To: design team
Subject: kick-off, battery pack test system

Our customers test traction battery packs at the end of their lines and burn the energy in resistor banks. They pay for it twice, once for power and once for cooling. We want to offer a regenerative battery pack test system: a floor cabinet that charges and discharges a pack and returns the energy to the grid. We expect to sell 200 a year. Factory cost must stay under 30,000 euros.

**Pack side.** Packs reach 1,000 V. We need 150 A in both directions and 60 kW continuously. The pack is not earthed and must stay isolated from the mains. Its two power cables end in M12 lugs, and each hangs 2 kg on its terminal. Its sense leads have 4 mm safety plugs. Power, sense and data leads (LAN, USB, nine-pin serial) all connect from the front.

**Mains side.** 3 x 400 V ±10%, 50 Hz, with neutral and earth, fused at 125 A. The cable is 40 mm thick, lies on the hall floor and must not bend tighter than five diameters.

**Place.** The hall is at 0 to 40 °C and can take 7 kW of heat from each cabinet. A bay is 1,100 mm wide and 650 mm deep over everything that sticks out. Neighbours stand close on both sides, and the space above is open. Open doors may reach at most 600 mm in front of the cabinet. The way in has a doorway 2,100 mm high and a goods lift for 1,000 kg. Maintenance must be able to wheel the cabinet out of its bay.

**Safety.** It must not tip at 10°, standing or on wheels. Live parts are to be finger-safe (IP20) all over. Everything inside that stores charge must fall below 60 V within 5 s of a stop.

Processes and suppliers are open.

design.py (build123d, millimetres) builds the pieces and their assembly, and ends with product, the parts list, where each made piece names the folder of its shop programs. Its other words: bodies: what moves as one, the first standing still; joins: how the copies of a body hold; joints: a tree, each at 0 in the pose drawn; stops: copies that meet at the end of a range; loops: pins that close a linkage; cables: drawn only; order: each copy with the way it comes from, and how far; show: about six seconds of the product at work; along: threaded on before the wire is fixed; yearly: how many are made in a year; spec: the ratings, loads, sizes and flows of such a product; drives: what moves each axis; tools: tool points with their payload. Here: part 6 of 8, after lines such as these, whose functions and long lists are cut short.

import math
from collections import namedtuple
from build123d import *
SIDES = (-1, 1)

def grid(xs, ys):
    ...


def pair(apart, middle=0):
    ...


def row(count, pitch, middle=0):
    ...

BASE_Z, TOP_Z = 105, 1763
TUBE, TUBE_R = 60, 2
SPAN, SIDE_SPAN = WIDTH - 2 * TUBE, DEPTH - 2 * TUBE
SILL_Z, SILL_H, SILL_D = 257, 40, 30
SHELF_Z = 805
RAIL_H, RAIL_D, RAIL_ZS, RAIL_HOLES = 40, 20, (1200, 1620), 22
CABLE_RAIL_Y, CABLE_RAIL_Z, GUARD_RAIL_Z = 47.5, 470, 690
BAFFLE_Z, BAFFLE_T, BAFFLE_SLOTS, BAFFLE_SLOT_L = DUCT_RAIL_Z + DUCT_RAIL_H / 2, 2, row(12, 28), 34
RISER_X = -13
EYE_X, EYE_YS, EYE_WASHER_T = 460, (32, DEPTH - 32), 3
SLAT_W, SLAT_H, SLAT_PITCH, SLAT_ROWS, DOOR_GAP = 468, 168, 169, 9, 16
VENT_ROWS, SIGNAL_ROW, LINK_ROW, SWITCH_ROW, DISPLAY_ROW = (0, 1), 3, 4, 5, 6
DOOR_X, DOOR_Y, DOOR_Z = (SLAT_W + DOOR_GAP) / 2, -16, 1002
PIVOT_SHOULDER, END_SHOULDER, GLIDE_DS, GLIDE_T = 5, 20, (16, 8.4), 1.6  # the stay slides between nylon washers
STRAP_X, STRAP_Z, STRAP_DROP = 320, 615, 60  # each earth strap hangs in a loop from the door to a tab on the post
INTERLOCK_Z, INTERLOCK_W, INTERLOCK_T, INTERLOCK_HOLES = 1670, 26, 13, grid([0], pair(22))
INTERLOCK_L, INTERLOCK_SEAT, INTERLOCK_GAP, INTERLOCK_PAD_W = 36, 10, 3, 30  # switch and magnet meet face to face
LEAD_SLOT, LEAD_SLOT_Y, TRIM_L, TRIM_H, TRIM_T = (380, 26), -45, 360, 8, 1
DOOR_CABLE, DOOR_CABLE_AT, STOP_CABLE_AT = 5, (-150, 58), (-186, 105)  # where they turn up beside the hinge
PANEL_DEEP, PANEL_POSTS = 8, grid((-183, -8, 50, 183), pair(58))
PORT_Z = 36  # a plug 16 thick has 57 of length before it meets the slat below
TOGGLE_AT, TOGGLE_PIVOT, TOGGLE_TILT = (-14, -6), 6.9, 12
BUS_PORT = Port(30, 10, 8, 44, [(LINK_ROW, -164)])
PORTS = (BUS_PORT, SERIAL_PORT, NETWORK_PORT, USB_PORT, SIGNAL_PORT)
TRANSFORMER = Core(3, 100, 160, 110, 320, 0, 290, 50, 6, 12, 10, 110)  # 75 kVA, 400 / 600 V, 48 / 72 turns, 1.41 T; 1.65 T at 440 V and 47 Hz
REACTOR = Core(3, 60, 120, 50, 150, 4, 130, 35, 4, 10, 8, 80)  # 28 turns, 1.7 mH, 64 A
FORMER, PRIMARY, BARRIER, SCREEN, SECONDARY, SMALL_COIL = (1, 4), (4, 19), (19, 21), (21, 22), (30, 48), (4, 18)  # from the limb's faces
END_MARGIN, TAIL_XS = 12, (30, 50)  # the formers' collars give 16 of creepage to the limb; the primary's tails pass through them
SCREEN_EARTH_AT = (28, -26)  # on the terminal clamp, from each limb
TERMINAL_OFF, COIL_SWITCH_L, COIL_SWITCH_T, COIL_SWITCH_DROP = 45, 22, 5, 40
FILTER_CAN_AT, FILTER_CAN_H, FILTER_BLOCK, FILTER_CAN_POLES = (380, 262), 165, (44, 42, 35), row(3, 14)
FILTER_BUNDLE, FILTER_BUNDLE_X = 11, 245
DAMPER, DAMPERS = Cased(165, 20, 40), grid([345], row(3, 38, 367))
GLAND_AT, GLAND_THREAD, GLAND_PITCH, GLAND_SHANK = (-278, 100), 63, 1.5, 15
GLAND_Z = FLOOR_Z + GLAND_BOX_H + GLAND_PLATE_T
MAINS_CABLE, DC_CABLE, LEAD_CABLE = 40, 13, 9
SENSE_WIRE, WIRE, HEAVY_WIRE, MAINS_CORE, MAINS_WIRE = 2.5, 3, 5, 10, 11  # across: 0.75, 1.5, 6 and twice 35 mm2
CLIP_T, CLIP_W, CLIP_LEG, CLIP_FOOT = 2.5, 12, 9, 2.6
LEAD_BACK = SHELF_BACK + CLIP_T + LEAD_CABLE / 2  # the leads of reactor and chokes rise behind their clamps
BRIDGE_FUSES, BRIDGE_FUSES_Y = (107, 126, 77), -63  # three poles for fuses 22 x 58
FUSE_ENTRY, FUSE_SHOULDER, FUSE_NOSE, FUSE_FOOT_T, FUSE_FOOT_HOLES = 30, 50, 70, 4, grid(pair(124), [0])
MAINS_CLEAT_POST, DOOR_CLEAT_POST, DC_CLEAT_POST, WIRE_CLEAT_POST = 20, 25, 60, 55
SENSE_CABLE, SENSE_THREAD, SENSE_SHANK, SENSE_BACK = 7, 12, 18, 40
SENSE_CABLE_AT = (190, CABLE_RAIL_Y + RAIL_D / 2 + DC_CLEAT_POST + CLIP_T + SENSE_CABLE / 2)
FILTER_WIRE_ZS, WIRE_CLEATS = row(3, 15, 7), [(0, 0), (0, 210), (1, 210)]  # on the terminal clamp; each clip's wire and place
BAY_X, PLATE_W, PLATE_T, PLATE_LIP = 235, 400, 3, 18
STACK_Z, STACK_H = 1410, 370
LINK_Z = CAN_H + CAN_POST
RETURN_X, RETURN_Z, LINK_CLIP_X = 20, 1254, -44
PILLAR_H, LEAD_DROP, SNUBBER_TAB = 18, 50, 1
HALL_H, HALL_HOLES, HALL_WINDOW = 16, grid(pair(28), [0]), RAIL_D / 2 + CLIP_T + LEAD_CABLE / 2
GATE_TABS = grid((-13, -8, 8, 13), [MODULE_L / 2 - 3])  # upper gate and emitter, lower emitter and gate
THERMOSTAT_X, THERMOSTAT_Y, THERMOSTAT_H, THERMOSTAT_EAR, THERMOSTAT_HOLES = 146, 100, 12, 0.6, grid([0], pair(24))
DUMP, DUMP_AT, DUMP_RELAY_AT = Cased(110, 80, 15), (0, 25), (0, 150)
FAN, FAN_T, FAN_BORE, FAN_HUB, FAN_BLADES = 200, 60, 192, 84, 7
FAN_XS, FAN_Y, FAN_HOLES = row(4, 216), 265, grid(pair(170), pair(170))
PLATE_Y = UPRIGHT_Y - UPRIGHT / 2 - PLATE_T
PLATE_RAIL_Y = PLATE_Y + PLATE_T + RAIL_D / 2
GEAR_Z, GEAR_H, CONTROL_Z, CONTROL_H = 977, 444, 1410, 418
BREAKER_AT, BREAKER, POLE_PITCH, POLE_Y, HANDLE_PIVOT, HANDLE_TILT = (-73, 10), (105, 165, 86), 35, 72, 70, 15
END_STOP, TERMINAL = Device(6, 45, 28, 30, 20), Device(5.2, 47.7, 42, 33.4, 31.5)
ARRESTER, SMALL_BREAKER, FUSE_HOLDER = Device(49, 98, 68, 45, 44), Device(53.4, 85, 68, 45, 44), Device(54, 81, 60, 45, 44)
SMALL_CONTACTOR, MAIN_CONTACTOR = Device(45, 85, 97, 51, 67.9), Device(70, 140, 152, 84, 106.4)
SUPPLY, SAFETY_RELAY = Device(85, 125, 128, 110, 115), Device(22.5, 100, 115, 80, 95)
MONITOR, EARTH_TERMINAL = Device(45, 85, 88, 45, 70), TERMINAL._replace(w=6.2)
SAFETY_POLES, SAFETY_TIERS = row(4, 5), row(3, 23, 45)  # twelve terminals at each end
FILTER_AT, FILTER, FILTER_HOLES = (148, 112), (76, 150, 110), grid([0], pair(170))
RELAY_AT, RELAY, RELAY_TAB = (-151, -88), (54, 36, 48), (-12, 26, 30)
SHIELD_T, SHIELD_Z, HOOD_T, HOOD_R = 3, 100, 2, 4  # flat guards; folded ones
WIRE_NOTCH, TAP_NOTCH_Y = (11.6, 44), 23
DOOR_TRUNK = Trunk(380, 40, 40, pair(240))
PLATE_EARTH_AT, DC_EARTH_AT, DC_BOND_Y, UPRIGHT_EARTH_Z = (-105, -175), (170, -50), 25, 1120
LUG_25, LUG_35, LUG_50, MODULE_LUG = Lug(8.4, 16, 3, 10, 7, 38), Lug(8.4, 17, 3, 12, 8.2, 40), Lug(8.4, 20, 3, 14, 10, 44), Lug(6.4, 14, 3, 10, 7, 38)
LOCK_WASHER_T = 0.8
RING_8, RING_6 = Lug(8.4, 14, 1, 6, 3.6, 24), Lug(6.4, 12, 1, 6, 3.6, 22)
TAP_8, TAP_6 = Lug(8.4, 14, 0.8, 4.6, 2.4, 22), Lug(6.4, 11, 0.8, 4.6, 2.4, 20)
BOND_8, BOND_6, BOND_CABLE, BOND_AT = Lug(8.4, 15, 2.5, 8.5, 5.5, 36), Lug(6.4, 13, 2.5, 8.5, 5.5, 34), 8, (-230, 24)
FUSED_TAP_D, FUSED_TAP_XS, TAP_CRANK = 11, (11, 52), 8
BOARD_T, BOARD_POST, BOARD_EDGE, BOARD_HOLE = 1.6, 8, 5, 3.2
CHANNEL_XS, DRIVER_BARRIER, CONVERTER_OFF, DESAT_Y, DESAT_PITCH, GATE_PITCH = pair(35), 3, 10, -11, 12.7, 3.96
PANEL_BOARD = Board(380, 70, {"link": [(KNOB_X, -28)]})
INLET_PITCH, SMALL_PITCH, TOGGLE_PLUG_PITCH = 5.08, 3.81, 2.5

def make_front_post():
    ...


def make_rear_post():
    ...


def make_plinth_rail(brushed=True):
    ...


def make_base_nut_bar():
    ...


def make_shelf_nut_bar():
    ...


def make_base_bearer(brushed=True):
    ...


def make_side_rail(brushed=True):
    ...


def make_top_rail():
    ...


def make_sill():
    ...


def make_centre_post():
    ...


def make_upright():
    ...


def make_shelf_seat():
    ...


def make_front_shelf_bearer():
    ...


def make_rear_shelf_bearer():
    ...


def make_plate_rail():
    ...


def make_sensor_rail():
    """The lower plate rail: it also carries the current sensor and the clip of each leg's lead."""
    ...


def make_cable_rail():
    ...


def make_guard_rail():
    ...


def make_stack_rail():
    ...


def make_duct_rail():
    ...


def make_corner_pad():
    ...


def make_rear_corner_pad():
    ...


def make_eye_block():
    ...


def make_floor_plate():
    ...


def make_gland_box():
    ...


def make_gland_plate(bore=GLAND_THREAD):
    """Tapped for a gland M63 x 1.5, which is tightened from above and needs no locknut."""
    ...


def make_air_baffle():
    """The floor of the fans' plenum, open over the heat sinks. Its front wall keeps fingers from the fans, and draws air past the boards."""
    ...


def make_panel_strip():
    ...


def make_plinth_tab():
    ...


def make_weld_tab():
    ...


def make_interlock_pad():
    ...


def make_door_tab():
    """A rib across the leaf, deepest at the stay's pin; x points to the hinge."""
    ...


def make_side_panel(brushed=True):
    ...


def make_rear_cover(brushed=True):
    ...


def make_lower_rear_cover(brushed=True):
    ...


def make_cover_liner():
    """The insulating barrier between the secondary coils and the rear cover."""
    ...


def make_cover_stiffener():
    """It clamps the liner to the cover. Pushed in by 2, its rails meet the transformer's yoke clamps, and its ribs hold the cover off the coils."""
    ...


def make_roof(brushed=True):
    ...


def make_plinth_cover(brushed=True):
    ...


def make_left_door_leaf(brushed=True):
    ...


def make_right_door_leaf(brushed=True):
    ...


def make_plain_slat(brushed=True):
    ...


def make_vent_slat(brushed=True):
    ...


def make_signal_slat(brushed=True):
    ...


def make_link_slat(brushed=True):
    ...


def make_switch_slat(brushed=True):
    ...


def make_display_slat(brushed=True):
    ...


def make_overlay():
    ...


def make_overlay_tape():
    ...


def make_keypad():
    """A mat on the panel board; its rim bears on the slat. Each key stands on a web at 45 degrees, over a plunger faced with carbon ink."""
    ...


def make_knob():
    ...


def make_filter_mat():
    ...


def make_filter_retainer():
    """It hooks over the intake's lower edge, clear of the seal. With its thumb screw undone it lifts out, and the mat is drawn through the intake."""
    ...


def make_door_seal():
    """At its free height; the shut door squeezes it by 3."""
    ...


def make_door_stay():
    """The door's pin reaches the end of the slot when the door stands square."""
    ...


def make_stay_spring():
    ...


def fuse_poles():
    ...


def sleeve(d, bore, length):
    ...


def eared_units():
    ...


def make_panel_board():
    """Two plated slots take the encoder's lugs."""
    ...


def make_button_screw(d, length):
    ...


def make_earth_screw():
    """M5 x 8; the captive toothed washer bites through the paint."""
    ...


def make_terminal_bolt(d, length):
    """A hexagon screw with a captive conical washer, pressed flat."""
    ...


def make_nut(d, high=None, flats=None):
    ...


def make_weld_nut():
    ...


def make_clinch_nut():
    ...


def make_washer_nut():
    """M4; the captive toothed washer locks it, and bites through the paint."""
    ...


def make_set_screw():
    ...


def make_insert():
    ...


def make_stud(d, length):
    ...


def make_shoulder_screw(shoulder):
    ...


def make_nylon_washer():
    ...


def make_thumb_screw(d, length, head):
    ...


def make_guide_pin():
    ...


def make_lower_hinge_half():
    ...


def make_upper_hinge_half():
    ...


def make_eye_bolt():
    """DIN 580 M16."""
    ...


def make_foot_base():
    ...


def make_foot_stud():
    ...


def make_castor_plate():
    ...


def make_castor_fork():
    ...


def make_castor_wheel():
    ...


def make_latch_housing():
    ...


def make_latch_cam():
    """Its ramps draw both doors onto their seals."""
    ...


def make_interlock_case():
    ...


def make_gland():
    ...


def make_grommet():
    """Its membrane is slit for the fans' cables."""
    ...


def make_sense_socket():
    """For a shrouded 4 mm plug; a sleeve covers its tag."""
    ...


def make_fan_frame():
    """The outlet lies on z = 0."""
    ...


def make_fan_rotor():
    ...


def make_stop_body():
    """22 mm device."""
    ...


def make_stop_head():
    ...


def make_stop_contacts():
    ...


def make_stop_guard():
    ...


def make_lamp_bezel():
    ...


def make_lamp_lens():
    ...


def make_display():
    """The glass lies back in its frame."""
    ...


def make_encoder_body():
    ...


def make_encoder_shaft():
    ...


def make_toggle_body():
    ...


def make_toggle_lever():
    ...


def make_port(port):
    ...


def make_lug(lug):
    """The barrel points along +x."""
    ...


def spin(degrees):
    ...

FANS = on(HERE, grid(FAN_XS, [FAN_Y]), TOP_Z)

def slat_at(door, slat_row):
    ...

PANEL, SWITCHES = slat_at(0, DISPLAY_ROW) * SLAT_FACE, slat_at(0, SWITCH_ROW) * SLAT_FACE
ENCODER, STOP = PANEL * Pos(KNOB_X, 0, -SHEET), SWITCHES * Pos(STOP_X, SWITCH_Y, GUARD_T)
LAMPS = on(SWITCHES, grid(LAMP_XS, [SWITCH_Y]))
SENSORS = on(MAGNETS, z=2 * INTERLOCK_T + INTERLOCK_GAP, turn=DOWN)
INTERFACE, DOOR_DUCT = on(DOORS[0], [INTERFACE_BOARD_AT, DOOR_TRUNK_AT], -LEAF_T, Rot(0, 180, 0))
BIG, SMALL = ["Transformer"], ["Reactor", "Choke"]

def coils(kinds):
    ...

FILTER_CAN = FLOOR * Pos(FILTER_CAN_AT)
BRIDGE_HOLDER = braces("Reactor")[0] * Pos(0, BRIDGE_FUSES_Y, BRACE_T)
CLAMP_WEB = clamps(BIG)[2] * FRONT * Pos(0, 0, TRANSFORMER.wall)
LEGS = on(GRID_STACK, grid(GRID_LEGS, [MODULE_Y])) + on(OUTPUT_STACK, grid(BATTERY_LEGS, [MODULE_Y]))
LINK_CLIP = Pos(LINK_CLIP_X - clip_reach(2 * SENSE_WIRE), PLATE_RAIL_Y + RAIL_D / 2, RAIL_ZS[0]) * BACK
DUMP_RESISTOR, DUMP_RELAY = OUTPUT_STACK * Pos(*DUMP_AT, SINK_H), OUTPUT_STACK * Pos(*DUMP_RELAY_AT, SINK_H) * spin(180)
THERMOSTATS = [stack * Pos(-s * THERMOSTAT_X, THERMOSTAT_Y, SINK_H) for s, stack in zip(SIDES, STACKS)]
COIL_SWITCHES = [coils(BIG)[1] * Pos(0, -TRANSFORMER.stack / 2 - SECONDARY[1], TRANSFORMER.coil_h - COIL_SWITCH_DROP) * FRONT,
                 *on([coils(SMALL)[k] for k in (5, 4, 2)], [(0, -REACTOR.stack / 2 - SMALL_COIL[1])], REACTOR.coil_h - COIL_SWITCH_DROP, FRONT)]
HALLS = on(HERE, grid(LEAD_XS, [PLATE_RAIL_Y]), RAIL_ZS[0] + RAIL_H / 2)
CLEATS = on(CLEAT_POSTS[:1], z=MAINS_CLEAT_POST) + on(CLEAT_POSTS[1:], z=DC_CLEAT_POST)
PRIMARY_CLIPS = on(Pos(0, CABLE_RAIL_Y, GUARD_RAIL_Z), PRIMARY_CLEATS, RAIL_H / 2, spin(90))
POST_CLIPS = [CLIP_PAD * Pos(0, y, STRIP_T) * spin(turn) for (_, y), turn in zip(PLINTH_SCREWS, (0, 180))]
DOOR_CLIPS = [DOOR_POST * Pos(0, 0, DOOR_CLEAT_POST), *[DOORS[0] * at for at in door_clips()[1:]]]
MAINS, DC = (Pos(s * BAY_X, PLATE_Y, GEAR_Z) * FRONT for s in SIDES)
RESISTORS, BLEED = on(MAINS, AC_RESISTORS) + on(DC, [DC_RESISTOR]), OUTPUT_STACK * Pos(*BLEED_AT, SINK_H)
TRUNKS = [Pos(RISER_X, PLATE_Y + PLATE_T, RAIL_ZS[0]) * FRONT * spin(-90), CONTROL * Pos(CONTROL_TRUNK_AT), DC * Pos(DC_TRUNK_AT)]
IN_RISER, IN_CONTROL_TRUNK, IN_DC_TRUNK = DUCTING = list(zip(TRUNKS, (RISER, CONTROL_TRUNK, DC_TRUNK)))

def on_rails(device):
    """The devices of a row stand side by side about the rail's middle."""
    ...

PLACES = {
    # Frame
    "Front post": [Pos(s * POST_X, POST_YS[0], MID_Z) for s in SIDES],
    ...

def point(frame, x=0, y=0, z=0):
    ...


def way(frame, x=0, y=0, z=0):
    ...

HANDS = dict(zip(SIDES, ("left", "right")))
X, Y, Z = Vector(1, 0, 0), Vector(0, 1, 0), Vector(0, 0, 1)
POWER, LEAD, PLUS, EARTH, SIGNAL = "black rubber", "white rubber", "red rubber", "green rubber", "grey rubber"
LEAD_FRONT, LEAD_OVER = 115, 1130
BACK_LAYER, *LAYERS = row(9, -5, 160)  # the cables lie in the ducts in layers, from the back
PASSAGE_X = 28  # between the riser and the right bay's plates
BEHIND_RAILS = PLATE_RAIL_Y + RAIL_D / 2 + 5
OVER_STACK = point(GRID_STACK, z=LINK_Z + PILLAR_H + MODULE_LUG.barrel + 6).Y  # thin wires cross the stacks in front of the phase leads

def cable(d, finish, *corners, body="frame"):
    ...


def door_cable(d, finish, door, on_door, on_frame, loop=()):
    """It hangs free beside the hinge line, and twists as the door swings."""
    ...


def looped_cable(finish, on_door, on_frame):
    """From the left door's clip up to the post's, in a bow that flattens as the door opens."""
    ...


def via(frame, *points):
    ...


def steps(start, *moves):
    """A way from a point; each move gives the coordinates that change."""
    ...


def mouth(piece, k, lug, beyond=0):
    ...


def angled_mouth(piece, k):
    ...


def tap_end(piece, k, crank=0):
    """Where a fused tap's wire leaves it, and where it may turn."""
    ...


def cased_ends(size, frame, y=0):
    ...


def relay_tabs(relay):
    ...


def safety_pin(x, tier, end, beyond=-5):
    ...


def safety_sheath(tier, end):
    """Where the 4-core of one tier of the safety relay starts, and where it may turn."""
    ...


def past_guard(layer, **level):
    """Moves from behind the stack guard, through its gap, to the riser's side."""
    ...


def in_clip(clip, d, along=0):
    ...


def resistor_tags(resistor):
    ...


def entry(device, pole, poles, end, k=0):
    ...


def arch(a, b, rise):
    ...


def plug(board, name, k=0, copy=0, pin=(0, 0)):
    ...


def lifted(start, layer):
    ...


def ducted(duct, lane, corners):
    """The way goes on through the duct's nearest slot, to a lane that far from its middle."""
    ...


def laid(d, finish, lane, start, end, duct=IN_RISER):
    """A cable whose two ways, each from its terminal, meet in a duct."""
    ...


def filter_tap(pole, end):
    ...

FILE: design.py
def mains_cables():
    inlet, crutch = Vector(*GLAND_AT, GLAND_Z - GLAND_SHANK), Vector(*GLAND_AT, CABLE_RAIL_Z + 12)
    bar, clamp = mouth("Earth bar lug", 0, BOND_8), mouth("Transformer earth lug", 0, BOND_6)
    clipped = in_clip(PRIMARY_CLIPS[0], MAINS_WIRE)
    bond, tab = [mouth("Frame bond lug", 0, BOND_8, beyond) for beyond in (0, 45)], mouth("Earth tab lug", 0, BOND_6)
    cables = [cable(MAINS_CABLE, POWER, inlet, crutch), cable(BOND_CABLE, EARTH, *steps(bar, dict(z=bar.Z - 40), dict(y=clamp.Y, z=clamp.Z + 40), dict(z=clamp.Z)), clamp),
              cable(BOND_CABLE, EARTH, *bond, tab + 12 * Z, tab)]
    for k, (finish, turn) in enumerate(zip((EARTH, "blue rubber", POWER, POWER, POWER), (180, 252, 108, 324, 36))):
        lay, lug = way(spin(turn), 0.86 * MAINS_CORE), mouth("Mains lug", k, LUG_35)
        cables.append(cable(MAINS_CORE, finish, *steps(lug, dict(z=lug.Z - 37), dict(y=GLAND_AT[1]), dict(z=lug.Z - 105)), crutch + lay + 20 * Z, inlet + lay))
    for k in range(3):
        line, load, lug = entry(MAIN_CONTACTOR, k, 3, 1), entry(MAIN_CONTACTOR, k, 3, -1), mouth("Transformer cable lug", k, LUG_35)
        filter_out, filter_in = pair(FILTER[1] - 10, GEAR_Z + FILTER_AT[1])
        across = [dict(y=clipped.Y + MAINS_WIRE)] if k == 1 else [dict(y=clipped.Y, z=clipped.Z), dict(x=load.X)]
        cables += [
            cable(MAINS_WIRE, POWER, *steps(mouth("Breaker lug", 2 - k, LUG_35), dict(z=filter_in + 43 + 13 * k), dict(x=line.X, y=line.Y), dict(z=filter_in))),
            cable(MAINS_WIRE, POWER, *steps(line, dict(z=filter_out))),
            cable(MAINS_WIRE, POWER, *steps(lug, dict(x=lug.X + 37), *across, dict(x=load.X, y=load.Y, z=load.Z - 30)), load)]
    return cables


def protection_cables():
    """The arrester; and the fuses, resistors and contactor that bridge the main contactor while the link charges."""
    cables = []
    for k, finish in enumerate((EARTH, "blue rubber")):
        ring, foot = mouth("Mains ring terminal", k, RING_8), entry(ARRESTER, 3 * k, 4, -1)
        cables.append(cable(HEAVY_WIRE, finish, ring, ring + 5 * Z, foot - 10 * Z, foot))
    for k, resistor in enumerate(RESISTORS[:3]):
        (ring, bend), surge = (mouth("Surge ring terminal", k, RING_8, beyond) for beyond in (0, 6)), entry(ARRESTER, 3 - k, 4, 1)
        tap, (first, second), joint = filter_tap(k, -1), resistor_tags(resistor), entry(MAIN_CONTACTOR, k, 3, -1) + 8 * Y - 5 * Z
        (fuse_in, fuse_out), (load, line) = ([entry(device, 2 - k, 3, end) for end in SIDES] for device in (FUSE_HOLDER, SMALL_CONTACTOR))
        lane, riser = first.X - 10 - 4 * k, second.X + 10
        fan_out = [dict(z=line.Z + 16 + riser - line.X), dict(x=line.X, y=line.Y, z=line.Z + 16)] if k else []
        cables += [
            cable(HEAVY_WIRE, POWER, ring, *steps(bend, dict(y=bend.Y + 10, z=surge.Z + 60 + 6 * k), dict(x=surge.X)), surge + 12 * Z, surge),
            cable(WIRE, POWER, *steps(tap, dict(z=tap.Z - 15 - 4 * k), dict(x=first.X - 18 + 4 * k), dict(z=fuse_in.Z - 24 + 4 * k), dict(x=fuse_in.X, y=fuse_in.Y)), fuse_in),
            cable(WIRE, POWER, *steps(fuse_out, dict(z=fuse_out.Z + 24 - 4 * k), dict(x=lane), dict(z=first.Z - 25), dict(y=first.Y, z=first.Z)), first),
            cable(WIRE, POWER, *steps(second, dict(x=riser), dict(y=line.Y - 4 * k), *fan_out), line),
            cable(WIRE, POWER, *steps(load, dict(z=joint.Z - 12 - 6 * k), dict(x=joint.X, y=joint.Y)), joint)]
    return cables


def winding_leads():
    big, small, t, r = coils(BIG), coils(SMALL), TRANSFORMER, REACTOR
    inner, outer, back = -(t.stack + sum(PRIMARY)) / 2, -t.stack / 2 - SECONDARY[1], r.stack / 2 + SMALL_COIL[1]
    starts, ends = ([point(coil, 0, back, z) for coil in small] for z in (r.coil_h - END_MARGIN - 6, END_MARGIN + 6))
    cables = []
    for k, coil in enumerate(big):
        for j, tail in ((k, point(coil, -TERMINAL_OFF, inner, t.coil_h + 4.5)), (k + 3, point(coil, TERMINAL_OFF, outer, t.coil_h - 15))):
            cables.append(cable(LEAD_CABLE, LEAD, *steps(mouth("Winding lug", j, LUG_25), dict(y=LEAD_FRONT), dict(z=tail.Z)), tail))
        lug, earth = mouth("Reactor lead lug", k, LUG_25), angled_mouth("Screen ring terminal", k)
        screen = point(coil, SCREEN_EARTH_AT[0], -(t.stack + sum(SCREEN)) / 2, t.coil_h + WIRE / 2)
        cables += [cable(LEAD_CABLE, LEAD, *steps(ends[k], dict(y=LEAD_BACK), dict(z=lug.Z)), lug + 50 * Y, lug),
                   cable(WIRE, EARTH, *steps(screen, dict(y=screen.Y - 35), dict(z=earth.Z)), earth)]
    for a, b in zip(big, big[1:]):  # star points
        cables += [cable(LEAD_CABLE, LEAD, *arch(point(a, TERMINAL_OFF, y, z), point(b, x, y, z), (outer - y - 30) * Y))
                   for x, y, z in ((TAIL_XS[0] + 5, inner, -4.5), (-TERMINAL_OFF, outer, 20))]
    for k, coil in enumerate((0, 1, 2, 4, 6)):  # to the modules
        bend = mouth("Phase lug", k, MODULE_LUG, LEAD_DROP * math.sqrt(2) - MODULE_LUG.length)
        if k < r.limbs:
            fuse_out, fuse_in = via(BRIDGE_HOLDER, *[(fuse_poles()[k], y, FUSE_ENTRY) for y in pair(BRIDGE_FUSES[1] - 10)])
            cables.append(cable(LEAD_CABLE, LEAD, *steps(starts[coil], dict(y=LEAD_BACK), dict(x=fuse_in.X, z=fuse_in.Z - 55), dict(z=fuse_in.Z)), fuse_in))
            rise = steps(fuse_out, dict(y=bend.Y), dict(x=bend.X, z=RAIL_ZS[0] - 25))
        else:
            rise = steps(starts[coil], dict(y=LEAD_BACK), dict(z=LEAD_OVER), dict(x=bend.X, y=bend.Y))
        cables.append(cable(LEAD_CABLE, LEAD, *rise, bend, mouth("Phase lug", k, MODULE_LUG)))
    near, far = mouth("Choke lug", 1, LUG_25), mouth("Choke lug", 0, LUG_25)
    return cables + [
        *[cable(LEAD_CABLE, LEAD, *arch(ends[k], ends[k + 1], (LEAD_BACK - ends[k].Y) * Y)) for k in (3, 5)],
        cable(LEAD_CABLE, LEAD, *steps(starts[3], dict(y=LEAD_BACK), dict(z=near.Z), dict(y=near.Y)), near),
        cable(LEAD_CABLE, LEAD, *steps(starts[5], dict(y=LEAD_BACK), dict(z=far.Z), dict(x=starts[3].X), dict(y=far.Y)), far)]


def filter_cables():
    """From the secondary along the clamp and down in one bundle to the fuses; then through the damping resistors to the capacitor."""
    cables = []
    for k, (turn, resistor) in enumerate(zip((210, 90, 330), PLACES["Damping resistor"][::-1])):
        ring, bend = (mouth("Secondary ring terminal", k, RING_8, beyond) for beyond in (0, 18))
        along = point(CLAMP_WEB, 0, FILTER_WIRE_ZS[k], WIRE_CLEAT_POST + CLIP_T + HEAVY_WIRE / 2)
        bundled = in_clip(CLEATS[4], FILTER_BUNDLE) + way(spin(turn), (FILTER_BUNDLE - HEAVY_WIRE) / 2)
        (fuse_in, fuse_out), (first, second) = (entry(FUSE_HOLDER, k, 3, end, 2) for end in SIDES), cased_ends(DAMPER, resistor)
        can = point(FILTER_CAN, FILTER_CAN_POLES[k], FILTER_BLOCK[1] / 2 - 5, FILTER_CAN_H + FILTER_BLOCK[2] / 2)
        cables += [
            cable(HEAVY_WIRE, POWER, ring, *steps(
                bend, dict(y=along.Y), dict(z=along.Z), dict(x=row(3, HEAVY_WIRE + 1, FILTER_BUNDLE_X)[k]), dict(z=bundled.Z + 120), dict(x=bundled.X, y=bundled.Y, z=bundled.Z + 25),
                dict(z=bundled.Z - 25), dict(x=fuse_in.X, y=fuse_in.Y - 22, z=bundled.Z - 70), dict(z=fuse_in.Z)), fuse_in),
            cable(HEAVY_WIRE, POWER, *steps(fuse_out, dict(y=fuse_out.Y + 10), dict(y=first.Y, z=first.Z)), first),
            cable(HEAVY_WIRE, POWER, *steps(second, dict(x=second.X + 17), dict(z=can.Z), dict(x=can.X)), can)]
    return cables


def dc_cables():
    feed = mouth("DC lug", 2, LUG_50)
    cables = [cable(DC_CABLE, POWER, *steps(mouth("Return lug", 0, LUG_50), dict(z=RETURN_Z), dict(y=feed.Y), dict(x=feed.X)), feed)]
    for k, finish in enumerate((PLUS, POWER)):
        tail, outlet, can = mouth("DC lug", k, LUG_50), mouth("Output lug", k, LUG_50), mouth("Output ring terminal", 1 - k, RING_6)
        cleat = in_clip(CLEATS[k + 1], DC_CABLE)
        ring, bend = (mouth("Feed ring terminal", k, RING_8, beyond) for beyond in (0, 17))
        cables += [
            cable(DC_CABLE, finish, tail, tail - 60 * Z, cleat + 60 * Z, cleat - 30 * Z, outlet + 30 * Z, outlet),
            cable(HEAVY_WIRE, finish, ring, *steps(bend, dict(y=PLATE_Y - SHIELD_Z + 16, z=bend.Z - 45), dict(z=can.Z), dict(x=can.X + 44), dict(y=can.Y)), can)]
    return cables


def discharge_cables():
    """Bleed resistor and discharge circuit each have their own two fuses on a link capacitor, so a short in one leaves the other at work."""
    (plus, minus), (first, second), (upper, lower) = resistor_tags(BLEED), cased_ends(DUMP, DUMP_RESISTOR, 25), relay_tabs(DUMP_RELAY)

    def to_tap(piece, k, corners):
        end, turn = tap_end(piece, k, TAP_CRANK)
        return cable(WIRE, (PLUS, POWER)[k], *corners[:-1], *steps(corners[-1], dict(z=STACK_Z + 20), dict(x=turn.X, z=STACK_Z - 20)), turn, end)

    return [*[to_tap("Bleed fused tap", k, steps(tag, dict(x=tag.X + 10 * SIDES[k]), dict(y=OVER_STACK - 5))) for k, tag in enumerate((plus, minus))],
            to_tap("Discharge fused tap", 0, steps(upper, dict(z=upper.Z + 10), dict(y=OVER_STACK + 4))),
            to_tap("Discharge fused tap", 1, steps(first, dict(x=first.X - 10), dict(y=OVER_STACK))),
            cable(WIRE, PLUS, *steps(second, dict(x=second.X + 10), dict(y=lower.Y - 8), dict(x=lower.X), dict(z=lower.Z - 22)), lower - 6 * Z, lower)]


def bond_cables():
    """From the inductors' earth bar and the control, DC and stack plates to the frame."""
    on_bar, on_upright = ([mouth("Inductor earth lug", k, BOND_6, beyond) for beyond in (0, 20)] for k in (0, 1))
    cables, over_lip = [cable(BOND_CABLE, EARTH, *on_bar, *on_upright[::-1])], PLATE_Y - PLATE_LIP - HEAVY_WIRE
    for k in range(4):
        (plate, bend), (frame, turn) = ([mouth(piece, k, RING_6, beyond) for beyond in (0, 10)] for piece in ("Plate bond lug", "Rail bond lug"))
        moves = [[dict(x=bend.X - 40), dict(x=bend.X - 62, y=over_lip), dict(x=frame.X)], [dict(y=over_lip, z=GEAR_Z + DC_BOND_Y), dict(x=frame.X)],
                 *2 * [[dict(x=frame.X, z=turn.Z + 12)]]][k]
        cables.append(cable(HEAVY_WIRE, EARTH, plate, *steps(bend, *moves), turn, frame))
    return cables


def precharge_cables():
    """A fuse, the resistor and the relay bridge the plus contactor until the output capacitor has the pack's voltage."""
    (fuse_out, fuse_in), (second, first) = (entry(FUSE_HOLDER, 0, 3, end, 1) for end in SIDES), resistor_tags(RESISTORS[3])
    (relay_in, relay_out), (feed, bend) = relay_tabs(DC * Pos(RELAY_AT)), (mouth("Tap ring terminal", 1, TAP_8, beyond) for beyond in (0, 8))
    return [cable(WIRE, PLUS, *corners, end) for corners, end in (
        (steps(mouth("Tap ring terminal", 0, TAP_8), dict(x=fuse_in.X), dict(y=fuse_in.Y)), fuse_in),
        (steps(fuse_out, dict(z=fuse_out.Z - 12), dict(y=first.Y, z=first.Z)), first),
        (steps(second, dict(x=relay_in.X), dict(y=relay_in.Y, z=relay_in.Z - 10)), relay_in),
        (steps(relay_out, dict(z=relay_out.Z + 18), dict(x=fuse_in.X - 16), dict(y=bend.Y), dict(z=bend.Z), dict(x=bend.X)), feed))]


def supply_cables():
    """From the filter to the 24 V supply, and from there to boards, safety relay and fans."""
    earth, lug = entry(SUPPLY, 0, 3, -1), mouth("Plate earth lug", 0, RING_6)
    (safe, _), coils_in, zero = safety_sheath(2, -1), plug("Contactor board", "inlet"), entry(SUPPLY, 2, 3, -1)
    cables = [
        cable(3.5, EARTH, lug, *steps(lug - 14 * X, dict(y=earth.Y), dict(x=earth.X)), earth),
        cable(WIRE, EARTH, *arch(zero - 4 * Y, earth - 4 * Y, -20 * Z)),
        cable(5, PLUS, *steps(safe, dict(z=coils_in.Z), dict(x=coils_in.X)), coils_in),
        *[cable(1.5, SIGNAL, safety_pin(x, *tier), safety_pin(x, *tier, 2), safety_pin(x / 5, *tier, 9), safety_pin(x / 5, *tier, 14))
          for tier in (*grid(range(3), [1]), (2, -1)) for x in SAFETY_POLES],
        laid(4.5, SIGNAL, 0, lifted(plug("Control board", "supply"), 0), lifted(plug("Supply board", "control"), 0), IN_CONTROL_TRUNK)]
    for k in range(3):
        tap, line = filter_tap(k, 1), entry(SMALL_BREAKER, k, 3, -1)
        load, supply = (ducted(IN_CONTROL_TRUNK, 3 - WIRE * k, [at, at + 14 * Z]) for at in (entry(SMALL_BREAKER, k, 3, 1), entry(SUPPLY, 2 - k, 3, 1)))
        cables += [cable(WIRE, POWER, *steps(tap, dict(z=tap.Z + 21 + 4 * k), dict(x=line.X), dict(y=line.Y, z=line.Z - 20)), line),
                   cable(WIRE, POWER, *load[:-1], *steps(load[-1], dict(y=supply[0].Y)), *supply[::-1])]
    for k, (finish, pin) in enumerate(zip((PLUS, "blue rubber"), pair(-INLET_PITCH))):
        source, terminal, relay = entry(SUPPLY, k + 1, 3, -1), entry(TERMINAL, 0, 1, -1, 2 * k + 1), safety_pin(SAFETY_POLES[-k], 1, -1)
        inlet = plug("Supply board", "inlet", pin=(-4, pin, 4.5))
        cables += [cable(3.5, finish, *steps(source, dict(z=source.Z - 32 + 5 * k), dict(x=terminal.X, y=terminal.Y)), terminal),
                   cable(2.5, finish, *steps(entry(TERMINAL, 0, 1, -1, 2 * k), dict(z=relay.Z - 14 - 4 * k), dict(x=relay.X, y=relay.Y)), relay),
                   cable(2, finish, *arch(relay, safety_pin(SAFETY_POLES[-k], 0, -1), -13 * Z)),
                   cable(3.5, finish, *steps(entry(TERMINAL, 0, 1, 1, k + 1), dict(z=inlet.Z), dict(x=inlet.X - 10, y=inlet.Y)), inlet)]
    for k, (fan, lane) in enumerate(zip(FANS, row(4, 4.5))):
        rise = ducted(IN_RISER, lane, lifted(plug("Supply board", "fan", 3 - k), 6))
        cables.append(cable(4, SIGNAL, *rise[:-1], *steps(rise[-1], dict(z=BAFFLE_Z + 34 - 2 * abs(lane)), dict(x=fan.position.X + math.copysign(75, lane)),
                                                          dict(y=FAN_Y - 78), dict(z=TOP_Z - FAN_T))))
    return cables


def coil_cables():
    """The stop circuit, and the coils and mirror contacts of the contactors."""
    plus, minus, _, relay = via(DC, *eared_units())
    starts = [lifted(plug("Contactor board", "coil", k), layer) for k, layer in enumerate((4, 4, 6, 3, 3, 5))]
    small = point(on_rails(SMALL_CONTACTOR)[0], 0, -SMALL_CONTACTOR.h / 2, PLATE_Y - LAYERS[5])
    main = point(on_rails(MAIN_CONTACTOR)[0], MAIN_CONTACTOR.w / 2, MAIN_CONTACTOR.h / 2 - 12, PLATE_Y - LAYERS[4])
    duct = TRUNKS[2].position.Z
    cables = [
        laid(4, SIGNAL, -10, starts[0], steps(small, dict(z=SHELF_Z - 5), dict(x=small.X + 30, y=LAYERS[1], z=SHELF_Z - 10))),
        laid(4, SIGNAL, -4, starts[1], [main]),
        laid(4, SIGNAL, -6, starts[2], steps(relay - (RELAY[2] + 5) * Y, dict(y=LAYERS[7] - 6), dict(z=relay.Z + 34), dict(x=RISER_X + 45, y=LAYERS[6]))),
        laid(4, SIGNAL, 0, starts[3], steps((plus.X - 29, LAYERS[3], plus.Z), dict(x=plus.X - 42), dict(z=duct - 5))),
        laid(4, SIGNAL, 6, starts[4], steps((minus.X - 29, LAYERS[3], minus.Z), dict(x=minus.X - 42), dict(z=duct - 28), dict(x=plus.X - 15), dict(x=plus.X - 42, z=duct + 5))),
        laid(4, SIGNAL, -7, starts[5], steps(point(DUMP_RELAY, z=RELAY[2] + 5), dict(y=PLATE_RAIL_Y + 3), *past_guard(5, z=STACK_Z + 145))),
        laid(5, SIGNAL, -3, ducted(IN_CONTROL_TRUNK, -5, lifted(plug("Protection board", "contactor"), 2)), lifted(plug("Contactor board", "protection"), 2))]
    for k, side in enumerate(SIDES):
        switch = point(SENSORS[k], z=INTERLOCK_T / 2) - INTERLOCK_L / 2 * Z
        under_baffle = steps(switch, dict(z=BAFFLE_Z - 25), dict(x=RISER_X + 40 * side, y=LAYERS[5]))
        cables.append(laid(4, "yellow rubber", 4 * side, under_baffle, ducted(IN_CONTROL_TRUNK, 5 - 6 * k, safety_sheath(k, 1))))
    return cables


def trip_cables():
    """The breaker's shunt release, and the contactor board's steady 24 V, which the safety relay does not break."""
    release = point(MAINS, BREAKER_AT[0] + BREAKER[0] / 2, TAP_NOTCH_Y, PLATE_Y - LAYERS[0])
    cables = [laid(4, SIGNAL, -9, lifted(plug("Contactor board", "trip"), 2), steps(release, dict(x=RISER_X - 60)))]
    for k, (finish, pin) in enumerate(zip((PLUS, "blue rubber"), pair(-SMALL_PITCH))):
        terminal, inlet = entry(TERMINAL, 0, 1, 1, 3 * k), plug("Contactor board", "steady", pin=(0, pin))
        cables.append(cable(WIRE, finish, *steps(terminal, dict(z=terminal.Z + 11), dict(y=LAYERS[5 + k]), dict(x=inlet.X, z=inlet.Z)), inlet))
    return cables

def gate_cables():
    cables = [cable(4, SIGNAL, *arch(plug("Gate driver board", "chain", 1, k), plug("Gate driver board", "chain", 0, k + 1), -rise * Y)) for k, rise in ((0, 30), (1, 30), (3, 45))]
    for k, first in enumerate((0, 3)):
        driver = plug("Gate driver board", "chain", 0, first)
        behind = steps(driver, dict(y=BEHIND_RAILS + 5), *past_guard(3, z=driver.Z - 10 + 10 * k))
        cables.append(laid(4, SIGNAL, 3 - 6 * k, ducted(IN_CONTROL_TRUNK, 6 * k - 5, lifted(plug("Control board", "driver", k), 3)), behind))
    for k, leg in enumerate(LEGS):
        pins = [plug("Gate driver board", "gate", channel, k, (x, 0)) for channel in (0, 1) for x in pair(GATE_PITCH)]
        for pin, tab in zip(pins, via(leg * Pos(0, 0, LINK_Z), *GATE_TABS)):
            cables.append(cable(2, PLUS if pin in pins[::3] else POWER, *steps(pin, dict(y=tab.Y - 12), dict(x=tab.X, z=tab.Z)), tab))
        collector = plug("Gate driver board", "collector", 0, k)
        cables.append(cable(SENSE_WIRE, PLUS, *steps(angled_mouth("Collector ring terminal", k), dict(y=OVER_STACK), dict(x=collector.X), dict(z=collector.Z)), collector))
    return cables


def sense_cables():
    """Sensors, thermal switches and sense boards, to the protection board."""
    transducer = point(DC, *eared_units()[2])
    lefts, rights = ([point(switch, x, 0, COIL_SWITCH_T / 2) for switch in COIL_SWITCHES] for x in pair(COIL_SWITCH_L))
    coil = ducted(IN_RISER, 12, lifted(plug("Protection board", "thermal", 2), 7))
    cables = [
        cable(7, SIGNAL, *arch(plug("Protection board", "control"), plug("Control board", "protection"), -36 * Y)),
        laid(4, SIGNAL, 3, lifted(plug("Protection board", "transducer"), 2), steps((transducer.X - 22, LAYERS[2], transducer.Z + 11), dict(z=TRUNKS[2].position.Z - 5))),
        cable(4, SIGNAL, *steps(rights[0], dict(x=coil[-1].X), dict(y=coil[-1].Y, z=rights[0].Z + 70)), *coil[::-1]),
        laid(4, SIGNAL, 8, steps(plug("Protection board", "thermal", 2, pin=(4, 0)), dict(y=BACK_LAYER)),
             steps(rights[1], dict(x=rights[1].X + 14), dict(y=rights[1].Y - 9, z=rights[1].Z - 32), dict(x=PASSAGE_X), dict(y=BACK_LAYER))),
        cable(4, SIGNAL, lefts[1], rights[2]),
        cable(4, SIGNAL, lefts[2], lefts[2] - 8 * X, lefts[2] - 30 * X - 9 * Y, rights[3] + 30 * X - 9 * Y, rights[3] + 8 * X, rights[3])]
    for k, sensor in enumerate(HALLS):
        socket, rank = point(sensor, z=HALL_H + 6), (2, 1, 0, 3, 4)[k]
        behind = steps(socket, dict(z=socket.Z + 33 + 10 * rank), *past_guard(0, y=PLATE_RAIL_Y + 3))
        cables.append(laid(4, SIGNAL, 4 * rank - 10.5, lifted(plug("Protection board", "leg", rank), 0), behind))
    for k, thermostat in enumerate(THERMOSTATS):
        socket = plug("Protection board", "thermal", k)
        cables += [cable(4, SIGNAL, *steps(point(thermostat, z=THERMOSTAT_H), dict(y=BEHIND_RAILS), *past_guard(2, z=socket.Z), dict(x=socket.X)), socket),
                   laid(4.5, SIGNAL, 6 * k, lifted(plug("Protection board", "sense", k), 1), ducted(IN_DC_TRUNK, 6 * k - 1, lifted(plug("Voltage sense board", "link", 0, k), 1)))]
    return cables


def voltage_cables():
    """The left board reads the link and two line voltages; the right one the pack, the output bars and the output capacitor."""
    left, right = ([plug("Voltage sense board", "input", k, copy) for k in range(6)] for copy in (0, 1))
    foot, crutch = Vector(*SENSE_CABLE_AT, SILL_Z), Vector(*SENSE_CABLE_AT, SHELF_Z - TUBE / 2)
    cables = [cable(SENSE_WIRE, POWER, *arch(left[5], left[3], -30 * Y)), cable(SENSE_CABLE, SIGNAL, foot, crutch)]
    for k in range(3):
        tap = entry(SMALL_BREAKER, k, 3, 1) + WIRE * Y
        rise = steps(tap, dict(z=tap.Z + 8), dict(y=tap.Y + WIRE * k, z=tap.Z + 24))
        cables.append(laid(SENSE_WIRE, POWER, 4 - 4 * k, ducted(IN_CONTROL_TRUNK, 4 - 4 * k, rise), steps(left[2 + k], dict(y=rise[-1].Y))))
    for k, finish in enumerate((PLUS, POWER)):
        (pack, bars, output), (fuse_in, fuse_out) = right[k::2], (entry(FUSE_HOLDER, 1 + k, 3, end, 1) for end in SIDES)
        socket, lay = point(PLACES["Remote sense socket"][k], z=-SENSE_BACK), SENSE_WIRE / 2 * SIDES[k] * X
        outer, inner, link, clip = tap_end("DC fused tap", k), tap_end("DC fused tap", 2 + k), tap_end("Link fused tap", k), in_clip(LINK_CLIP, 2 * SENSE_WIRE) - lay
        to_bars = [dict(y=PLATE_Y - 42, z=outer[0].Z - 28), dict(x=bars.X + 34), dict(z=bars.Z)] if k else [dict(y=PLATE_Y - 48, z=bars.Z)]
        to_output = [dict(y=PLATE_Y - 37, z=inner[0].Z + 20), dict(x=output.X + 26), dict(z=output.Z)] if k else [dict(y=PLATE_Y - 55, z=output.Z)]
        cables += [
            cable(SENSE_WIRE, finish, *steps(socket, dict(y=socket.Y + 15), dict(x=(foot + lay).X, y=foot.Y)), crutch + lay + 8 * Z, fuse_in - 25 * Z, fuse_in),
            cable(SENSE_WIRE, finish, *steps(fuse_out, dict(z=pack.Z), dict(x=pack.X)), pack),
            cable(SENSE_WIRE, finish, outer[0], *steps(outer[1], *to_bars, dict(x=bars.X)), bars),
            cable(SENSE_WIRE, finish, inner[0], *steps(inner[1], *to_output, dict(x=output.X)), output),
            cable(SENSE_WIRE, finish, *link, *([] if k else [link[1] - 12 * Y - 20 * Z]),
                  *steps(clip + 30 * Z, dict(z=left[k].Z), dict(x=PASSAGE_X), dict(y=LAYERS[4]), dict(x=left[k].X)), left[k])]
    return cables


def monitor_cables():
    """The insulation monitor reads both poles behind the output capacitor's fused taps, and has two leads to earth so that it sees one break."""
    supply, alarm = (entry(MONITOR, pole, 4, -1) for pole in (2, 3))
    cables = [laid(4, SIGNAL, lane, lifted(plug(board, "monitor"), layer), steps(end, dict(z=end.Z - drop), dict(x=PASSAGE_X, y=LAYERS[layer], z=end.Z - 22)))
              for board, end, lane, layer, drop in (("Contactor board", supply, -4, 0, 22), ("Protection board", alarm, 4, 4, 32))]
    for k, (finish, end) in enumerate(zip((PLUS, POWER), SIDES)):
        pole, pad = entry(MONITOR, 2 - k, 4, 1), plug("Voltage sense board", "input", 4 + k, 1)
        earth, terminal = entry(MONITOR, 0, 4, end), entry(EARTH_TERMINAL, 0, 1, end)
        cables += [cable(SENSE_WIRE, finish, *steps(pad, dict(y=pad.Y - 20), dict(x=pad.X - 17 - 4 * k), dict(z=pole.Z + 50), dict(x=pole.X, y=pole.Y, z=pole.Z + 20)), pole),
                   cable(SENSE_WIRE, EARTH, *steps(earth, dict(z=earth.Z + 18 * end), dict(x=terminal.X, y=terminal.Y)), terminal)]
    return cables


def port_cables():
    """Sockets and toggle, through the door's duct to the interface board."""
    def wired(d, slat_row, x, out, layer, lane, socket, high=16, off=0):
        start = via(slat_at(0, slat_row), (x, high - SLAT_H / 2, PORT_Z + out + off), (x, LEAD_SLOT_Y + off, PORT_Z + out + off), (x, LEAD_SLOT_Y + off, -layer - off))
        end = steps(socket, dict(y=start[-1].Y))
        if lane is not None:
            start, end = (ducted((DOOR_DUCT, DOOR_TRUNK), lane, corners) for corners in (start, end))
        return cable(d, SIGNAL, *start, *end[::-1], body="left door")

    links, signals = (sorted((x, port.out) for port in PORTS for k, x in port.places if k == slat_row) for slat_row in (LINK_ROW, SIGNAL_ROW))
    return [
        *[wired(4, LINK_ROW, *at, layer, 0, plug("Interface board", "link", k)) for k, (at, layer) in enumerate(zip(links, (27, 32, 32, 27)))],
        *[wired(4, SIGNAL_ROW, *at, 37, lane, plug("Interface board", "signal", k)) for k, (at, lane) in enumerate(zip(signals, (5, 0, -5, None, 0)))],
        *[wired(1.6, LINK_ROW, *TOGGLE_AT, 20, 0, plug("Interface board", "toggle", pin=(x, 0)), 15.4, tag) for tag, x in zip((0, 4.7), pair(TOGGLE_PLUG_PITCH))]]


def door_cables():
    """Lamps and panel board; then what crosses the hinges."""
    start, end, panel, stop_in = plug("Interface board", "door"), plug("Control board", "door"), plug("Interface board", "panel"), safety_sheath(2, 1)
    (panel_x, panel_y), = PANEL_BOARD.plugs["link"]
    lead, stop = (in_clip(clip, DOOR_CABLE, CLIP_W) for clip in DOOR_CLIPS[:2])
    to_relay = ducted(IN_CONTROL_TRUNK, 7, stop_in)[::-1]
    cables = [
        cable(5, SIGNAL, point(PANEL, panel_x, panel_y, -PANEL_DEEP - BOARD_T),
              *steps(point(slat_at(0, DISPLAY_ROW), panel_x, -54, -30), dict(x=panel.X, z=panel.Z)), panel, body="left door"),
        looped_cable(SIGNAL, [*steps(start, dict(y=lead.Y), dict(x=lead.X)), lead],
                     [*steps(in_clip(POST_CLIPS[0], DOOR_CABLE, -CLIP_W), dict(z=end.Z), dict(x=end.X, y=end.Y - 80)), end]),
        looped_cable("yellow rubber", [*steps(point(STOP, -5, -19, -42), dict(y=stop.Y, z=stop.Z - 3), dict(z=DOOR_Z + STOP_CABLE_AT[1]), dict(x=stop.X)), stop],
                     [*steps(in_clip(POST_CLIPS[1], DOOR_CABLE, CLIP_W), dict(z=end.Z + 10), dict(y=TUBE + 10), dict(x=-SPAN / 2 - 5, y=stop_in[0].Y), dict(z=to_relay[0].Z)), *to_relay])]
    for k, lamp in enumerate(LAMPS):
        socket, (back, bend) = plug("Interface board", "lamp", k), via(lamp, (0, 0, -26), (0, 0, -58))
        across = [dict(z=socket.Z + 50 + 8 * k), dict(x=socket.X)] if k < 2 else []
        cables.append(cable(4, SIGNAL, back, *steps(bend, *across, dict(x=socket.X, z=socket.Z)), socket, body="left door"))
    for k, hand in enumerate(HANDS.values()):
        on_door, on_frame = ([mouth(lug, k, RING_6, beyond) for beyond in (0, STRAP_DROP)] for lug in ("Door earth lug", "Frame earth lug"))
        cables.append(door_cable(HEAVY_WIRE, EARTH, f"{hand} door", [on_door[0], on_door[1] + HEAVY_WIRE * Y], on_frame[::-1]))
    return cables


# Supplies
#   The arrester lies on 6 mm2 between the breaker and the neutral and earth bars.
#   Mains precharge, on 1.5 mm2: the filter capacitor's 5 A put 80 W into each 3.3 ohm; a short draws 70 A and opens the 10 A fuses.
#   DC precharge, on 1.5 mm2: 47 ohm pass 4.5 A2s into the output capacitor; a short draws 21 A at 1000 V and opens the 4 A fuse.
#   Timers on the protection board end the first after 2 s and the second after 0.3 s, whatever the program asks.
#   Secondary, 3 x 600 V 64 A: 25 mm2 leads, reactor, bridge fuses, grid stack. The main breaker limits them to 83 A;
#   a shorted module or link capacitor draws 540 A or more and opens the 100 A semiconductor fuses.
#   Filter branch, 6 A on 6 mm2: 10 A fuses and 1.5 ohm a phase, which damp the resonance of 3 ohm at 1.75 kHz to a Q of 2.
#   Link, 1050 V 60 A: laminated bars and link bars from the grid stack to the output stack.
#   Discharge, on 1.5 mm2: at a stop, an open door, a trip or a loss of supply the relay falls shut, and 330 ohm take link and output capacitor
#   under 60 V in 3.6 s; the bleed resistor alone does it in 4 minutes. Both poles are fused at the link: 4 A for the first, 1 A for the second.
#   Output, to 1000 V 150 A: two legs, two chokes, transducer, DC contactors, fuses, 50 mm2 to the output bars.
#   Control, 3 x 400 V 1 A from the filter: control breaker, power supply; 24 V 20 A from it: rail terminals, supply board, contactor board, and through 4 A the safety relay.
#   24 V, 5 V and 15 V both ways: from the supply board to the control board, which hands them on with each signal cable. Their 0 V is earthed at the supply.
# Loads and inputs
#   Fans 1 to 4, 24 V 2 A each with tacho: supply board, a 4-core each through the baffle's grommet.
#   Coils of the main, precharge and DC contactors, each in one sheath with its auxiliary contacts, and of the precharge and discharge relays: contactor board.
#   Emergency stop and both door interlocks: two channels each, by a 4-core into its own four terminals of the safety relay.
#   The safety relay breaks both the coils' 24 V and their return. It closes again only on a reset from the keypad, which passes all four mirror contacts.
#   As a stop begins, and only then, the contactor board fires the main breaker's shunt release, 24 V 10 W on a 2-core.
#   A welded mains contactor: its make contact holds the discharge relay open for about 0.3 s, until the trip has taken the 24 V away.
#   Insulation monitor, 24 V from the contactor board: it watches secondary, link, output and pack, which are unearthed, from the output capacitor's taps.
#   Under 100 kohm, or without its supply, its contact opens the protection board's trip loop.
#   Voltage sense boards, on 0.75 mm2: the mains from the control breaker; the pack from the remote sense sockets through two fuses;
#   the link, the output capacitor and the output bars' side of the DC contactors through a fuse at each tap.
#   Five leg sensors, the output transducer, two thermostats, four winding switches in series and both sense boards: protection board,
#   which trips the gates and the contactor board.
#   Gate drivers: control board, one chain a stack; a pair to each gate and a lead to each upper collector.
#   Panel board, lamps, toggle and sockets: interface board, which one cable by the left hinge joins to the control board.
#   Earth: earth bar, brass pillar, mains plate; 16 mm2 to the frame and to the transformer's clamp, and from that 1.5 mm2 to each screen;
#   16 mm2 from the frame to the bar on the clamps of reactor and chokes; 6 mm2 to each door and to the control, DC and stack plates;
#   teeth under the covers' screws, the shelf's bolts, the slats' nuts and the filter capacitor's nut.
CABLES = mains_cables() + protection_cables() + winding_leads() + filter_cables() + dc_cables() + discharge_cables() + bond_cables() + precharge_cables()
CABLES += supply_cables() + coil_cables() + trip_cables() + gate_cables() + sense_cables() + voltage_cables() + monitor_cables() + port_cables() + door_cables()


def placed(piece, name):
    return [at * piece for at in PLACES[name]]


if __name__ == "__main__":
    assembly = Compound(children=[
        *placed(make_front_post(), "Front post"),  # Front post
        *placed(make_rear_post(), "Rear post"),  # Rear post
        *placed(make_plinth_rail(), "Plinth rail"),  # Plinth rail
        *placed(make_base_bearer(), "Base bearer"),  # Base bearer
        *placed(make_base_nut_bar(), "Base nut bar"),  # Base nut bar
        *placed(make_side_rail(), "Side rail"),  # Side rail
        *placed(make_top_rail(), "Top rail"),  # Top rail
        *placed(make_sill(), "Sill"),  # Sill
        *placed(make_centre_post(), "Centre post"),  # Centre post
        *placed(make_upright(), "Upright"),  # Upright
        *placed(make_shelf_seat(), "Shelf seat"),  # Shelf seat
        *placed(make_front_shelf_bearer(), "Front shelf bearer"),  # Front shelf bearer
        *placed(make_rear_shelf_bearer(), "Rear shelf bearer"),  # Rear shelf bearer
        *placed(make_shelf_nut_bar(), "Shelf nut bar"),  # Shelf nut bar
        *placed(make_terminal_bolt(8, 16), "Shelf bolt"),  # Shelf bolt
        *placed(make_plate_rail(), "Plate rail"),  # Plate rail
        *placed(make_sensor_rail(), "Sensor rail"),  # Sensor rail
        *placed(make_cable_rail(), "Cable rail"),  # Cable rail
        *placed(make_guard_rail(), "Guard rail"),  # Guard rail
        *placed(make_stack_rail(), "Stack rail"),  # Stack rail
        *placed(make_duct_rail(), "Duct rail"),  # Duct rail
        *placed(make_guide_pin(), "Stack guide pin"),  # Stack guide pin
        *placed(make_corner_pad(), "Corner pad"),  # Corner pad
        *placed(make_rear_corner_pad(), "Rear corner pad"),  # Rear corner pad
        *placed(make_eye_block(), "Eye block"),  # Eye block
        *placed(make_floor_plate(), "Floor plate"),  # Floor plate
        *placed(make_clinch_nut(), "Floor clinch nut"),  # Floor clinch nut
        *placed(make_gland_box(), "Gland box"),  # Gland box
        *placed(make_gland_plate(), "Gland plate"),  # Gland plate
        *placed(make_air_baffle(), "Air baffle"),  # Air baffle
        *placed(make_panel_strip(), "Panel strip"),  # Panel strip
        *placed(make_plinth_tab(), "Plinth tab"),  # Plinth tab
        *placed(make_plinth_tab(), "Clip pad"),  # Clip pad
        *placed(make_weld_tab(), "Post tab"),  # Post tab
        *placed(make_weld_tab(), "Earth tab"),  # Earth tab
        *placed(make_interlock_pad(), "Interlock pad"),  # Interlock pad
        *placed(make_lower_hinge_half(), "Hinge lower half"),  # Hinge lower half
        *placed(make_foot_base(), "Foot base"),  # Foot base
        *placed(make_foot_stud(), "Foot stud"),  # Foot stud
        *placed(make_nut(16, 8), "Foot lock nut"),  # Foot lock nut
        *placed(make_castor_plate(), "Castor plate"),  # Castor plate
        *placed(make_castor_fork(), "Castor fork"),  # Castor fork
        *placed(make_castor_wheel(), "Castor wheel"),  # Castor wheel
        *placed(make_terminal_bolt(8, 12), "Castor bolt"),  # Castor bolt
        *placed(sleeve(30, 17, EYE_WASHER_T), "Eye washer"),  # Eye washer
        *placed(make_eye_bolt(), "Eye bolt"),  # Eye bolt
        *placed(make_side_panel(), "Side panel"),  # Side panel
        *placed(make_button_screw(5, 8), "Side screw"),  # Side screw
        *placed(make_rear_cover(), "Rear cover"),  # Rear cover
        *placed(make_lower_rear_cover(), "Lower rear cover"),  # Lower rear cover
        *placed(make_cover_liner(), "Rear cover liner"),  # Rear cover liner
        *placed(make_cover_stiffener(), "Rear cover stiffener"),  # Rear cover stiffener
        *placed(make_button_screw(5, 10), "Stiffener screw"),  # Stiffener screw
        *placed(make_button_screw(5, 8), "Rear screw"),  # Rear screw
        *placed(make_roof(), "Roof"),  # Roof
        *placed(make_button_screw(5, 8), "Roof screw"),  # Roof screw
        *placed(make_earth_screw(), "Cover earth screw"),  # Cover earth screw
        *placed(make_plinth_cover(), "Plinth cover"),  # Plinth cover
        *placed(make_button_screw(5, 8), "Plinth screw"),  # Plinth screw
        *placed(make_fan_frame(), "Fan motor frame"),  # Fan motor frame
        *placed(make_fan_rotor(), "Fan rotor"),  # Fan rotor
        *placed(make_button_screw(5, 10), "Fan screw"),  # Fan screw
        *placed(make_grommet(), "Baffle grommet"),  # Baffle grommet
        *placed(make_gland(), "Mains gland"),  # Mains gland
        *placed(make_sense_socket(), "Remote sense socket"),  # Remote sense socket
        *placed(make_nut(SENSE_THREAD, 3, 14), "Sense socket nut"),  # Sense socket nut
        *placed(make_left_door_leaf(), "Left door leaf"),  # Left door leaf
        *placed(make_right_door_leaf(), "Right door leaf"),  # Right door leaf
        *placed(make_upper_hinge_half(), "Hinge upper half"),  # Hinge upper half
        *placed(make_door_tab(), "Door tab"),  # Door tab
        *placed(make_plain_slat(), "Plain slat"),  # Plain slat
        *placed(make_plain_slat(), "Black slat"),  # Black slat
        *placed(make_vent_slat(), "Vent slat"),  # Vent slat
        *placed(make_signal_slat(), "Signal slat"),  # Signal slat
        *placed(make_link_slat(), "Link slat"),  # Link slat
        *placed(make_switch_slat(), "Switch slat"),  # Switch slat
        *placed(make_display_slat(), "Display slat"),  # Display slat
        *placed(make_stud(4, 10), "Slat stud"),  # Slat stud
        *placed(make_washer_nut(), "Slat nut"),  # Slat nut
        *placed(make_filter_mat(), "Filter mat"),  # Filter mat
        *placed(make_filter_retainer(), "Filter retainer"),  # Filter retainer
        *placed(make_weld_nut(), "Retainer weld nut"),  # Retainer weld nut
        *placed(make_thumb_screw(5, 8, 16), "Retainer thumb screw"),  # Retainer thumb screw
        *placed(make_door_seal(), "Door seal"),  # Door seal
        *placed(make_door_stay(), "Door stay"),  # Door stay
        *placed(make_nylon_washer(), "Stay pivot washer"),  # Stay pivot washer
        *placed(make_nylon_washer(), "Stay lower washer"),  # Stay lower washer
        *placed(make_nylon_washer(), "Stay upper washer"),  # Stay upper washer
        *placed(make_stay_spring(), "Stay friction spring"),  # Stay friction spring
        *placed(make_shoulder_screw(PIVOT_SHOULDER), "Stay pivot screw"),  # Stay pivot screw
        *placed(make_shoulder_screw(END_SHOULDER), "Stay end screw"),  # Stay end screw
        *placed(make_latch_housing(), "Latch housing"),  # Latch housing
        *placed(make_latch_cam(), "Latch cam"),  # Latch cam
        *placed(make_interlock_case(), "Door magnet"),  # Door magnet
        *placed(make_button_screw(4, 16), "Magnet screw"),  # Magnet screw
        *placed(make_interlock_case(), "Door interlock switch"),  # Door interlock switch
        *placed(make_button_screw(4, 16), "Interlock screw"),  # Interlock screw
        *placed(make_stud(6, 12), "Door earth stud"),  # Door earth stud
        *placed(make_lug(RING_6), "Door earth lug"),  # Door earth lug
        *placed(sleeve(11, 6.4, LOCK_WASHER_T), "Door earth washer"),  # Door earth washer
        *placed(make_nut(6), "Door earth nut"),  # Door earth nut
        *placed(make_lug(RING_6), "Frame earth lug"),  # Frame earth lug
        *placed(make_terminal_bolt(6, 10), "Frame earth screw"),  # Frame earth screw
        *placed(make_overlay(), "Overlay"),  # Overlay
        *placed(make_overlay_tape(), "Overlay tape"),  # Overlay tape
        *placed(sleeve(4.2, 3, PANEL_DEEP), "Panel standoff"),  # Panel standoff
        *placed(make_panel_board(), "Panel board"),  # Panel board
        *placed(make_button_screw(3, 6), "Panel screw"),  # Panel screw
        *placed(make_display(), "Display"),  # Display
        *placed(make_keypad(), "Keypad"),  # Keypad
        *placed(make_encoder_body(), "Encoder body"),  # Encoder body
        *placed(make_encoder_shaft(), "Encoder shaft"),  # Encoder shaft
        *placed(make_knob(), "Knob"),  # Knob
        *placed(make_insert(), "Knob insert"),  # Knob insert
        *placed(make_set_screw(), "Knob set screw"),  # Knob set screw
        *placed(make_lamp_bezel(), "Lamp bezel"),  # Lamp bezel
        *placed(make_lamp_lens(), "Red lamp lens"),  # Red lamp lens
        *placed(make_lamp_lens(), "Yellow lamp lens"),  # Yellow lamp lens
        *placed(make_lamp_lens(), "Green lamp lens"),  # Green lamp lens
        *placed(make_nut(16, 2.5, 19), "Lamp nut"),  # Lamp nut
        *placed(make_stop_guard(), "Stop guard"),  # Stop guard
        *placed(make_stop_body(), "Emergency stop body"),  # Emergency stop body
        *placed(make_stop_head(), "Emergency stop head"),  # Emergency stop head
        *placed(sleeve(29, 22, 6), "Emergency stop nut"),  # Emergency stop nut
        *placed(make_stop_contacts(), "Emergency stop contacts"),  # Emergency stop contacts
        *placed(make_toggle_body(), "Toggle switch body"),  # Toggle switch body
        *placed(make_toggle_lever(), "Toggle switch lever"),  # Toggle switch lever
        *placed(make_nut(6, 2, 8), "Toggle switch nut"),  # Toggle switch nut
        *placed(make_port(BUS_PORT), "Bus socket"),  # Bus socket
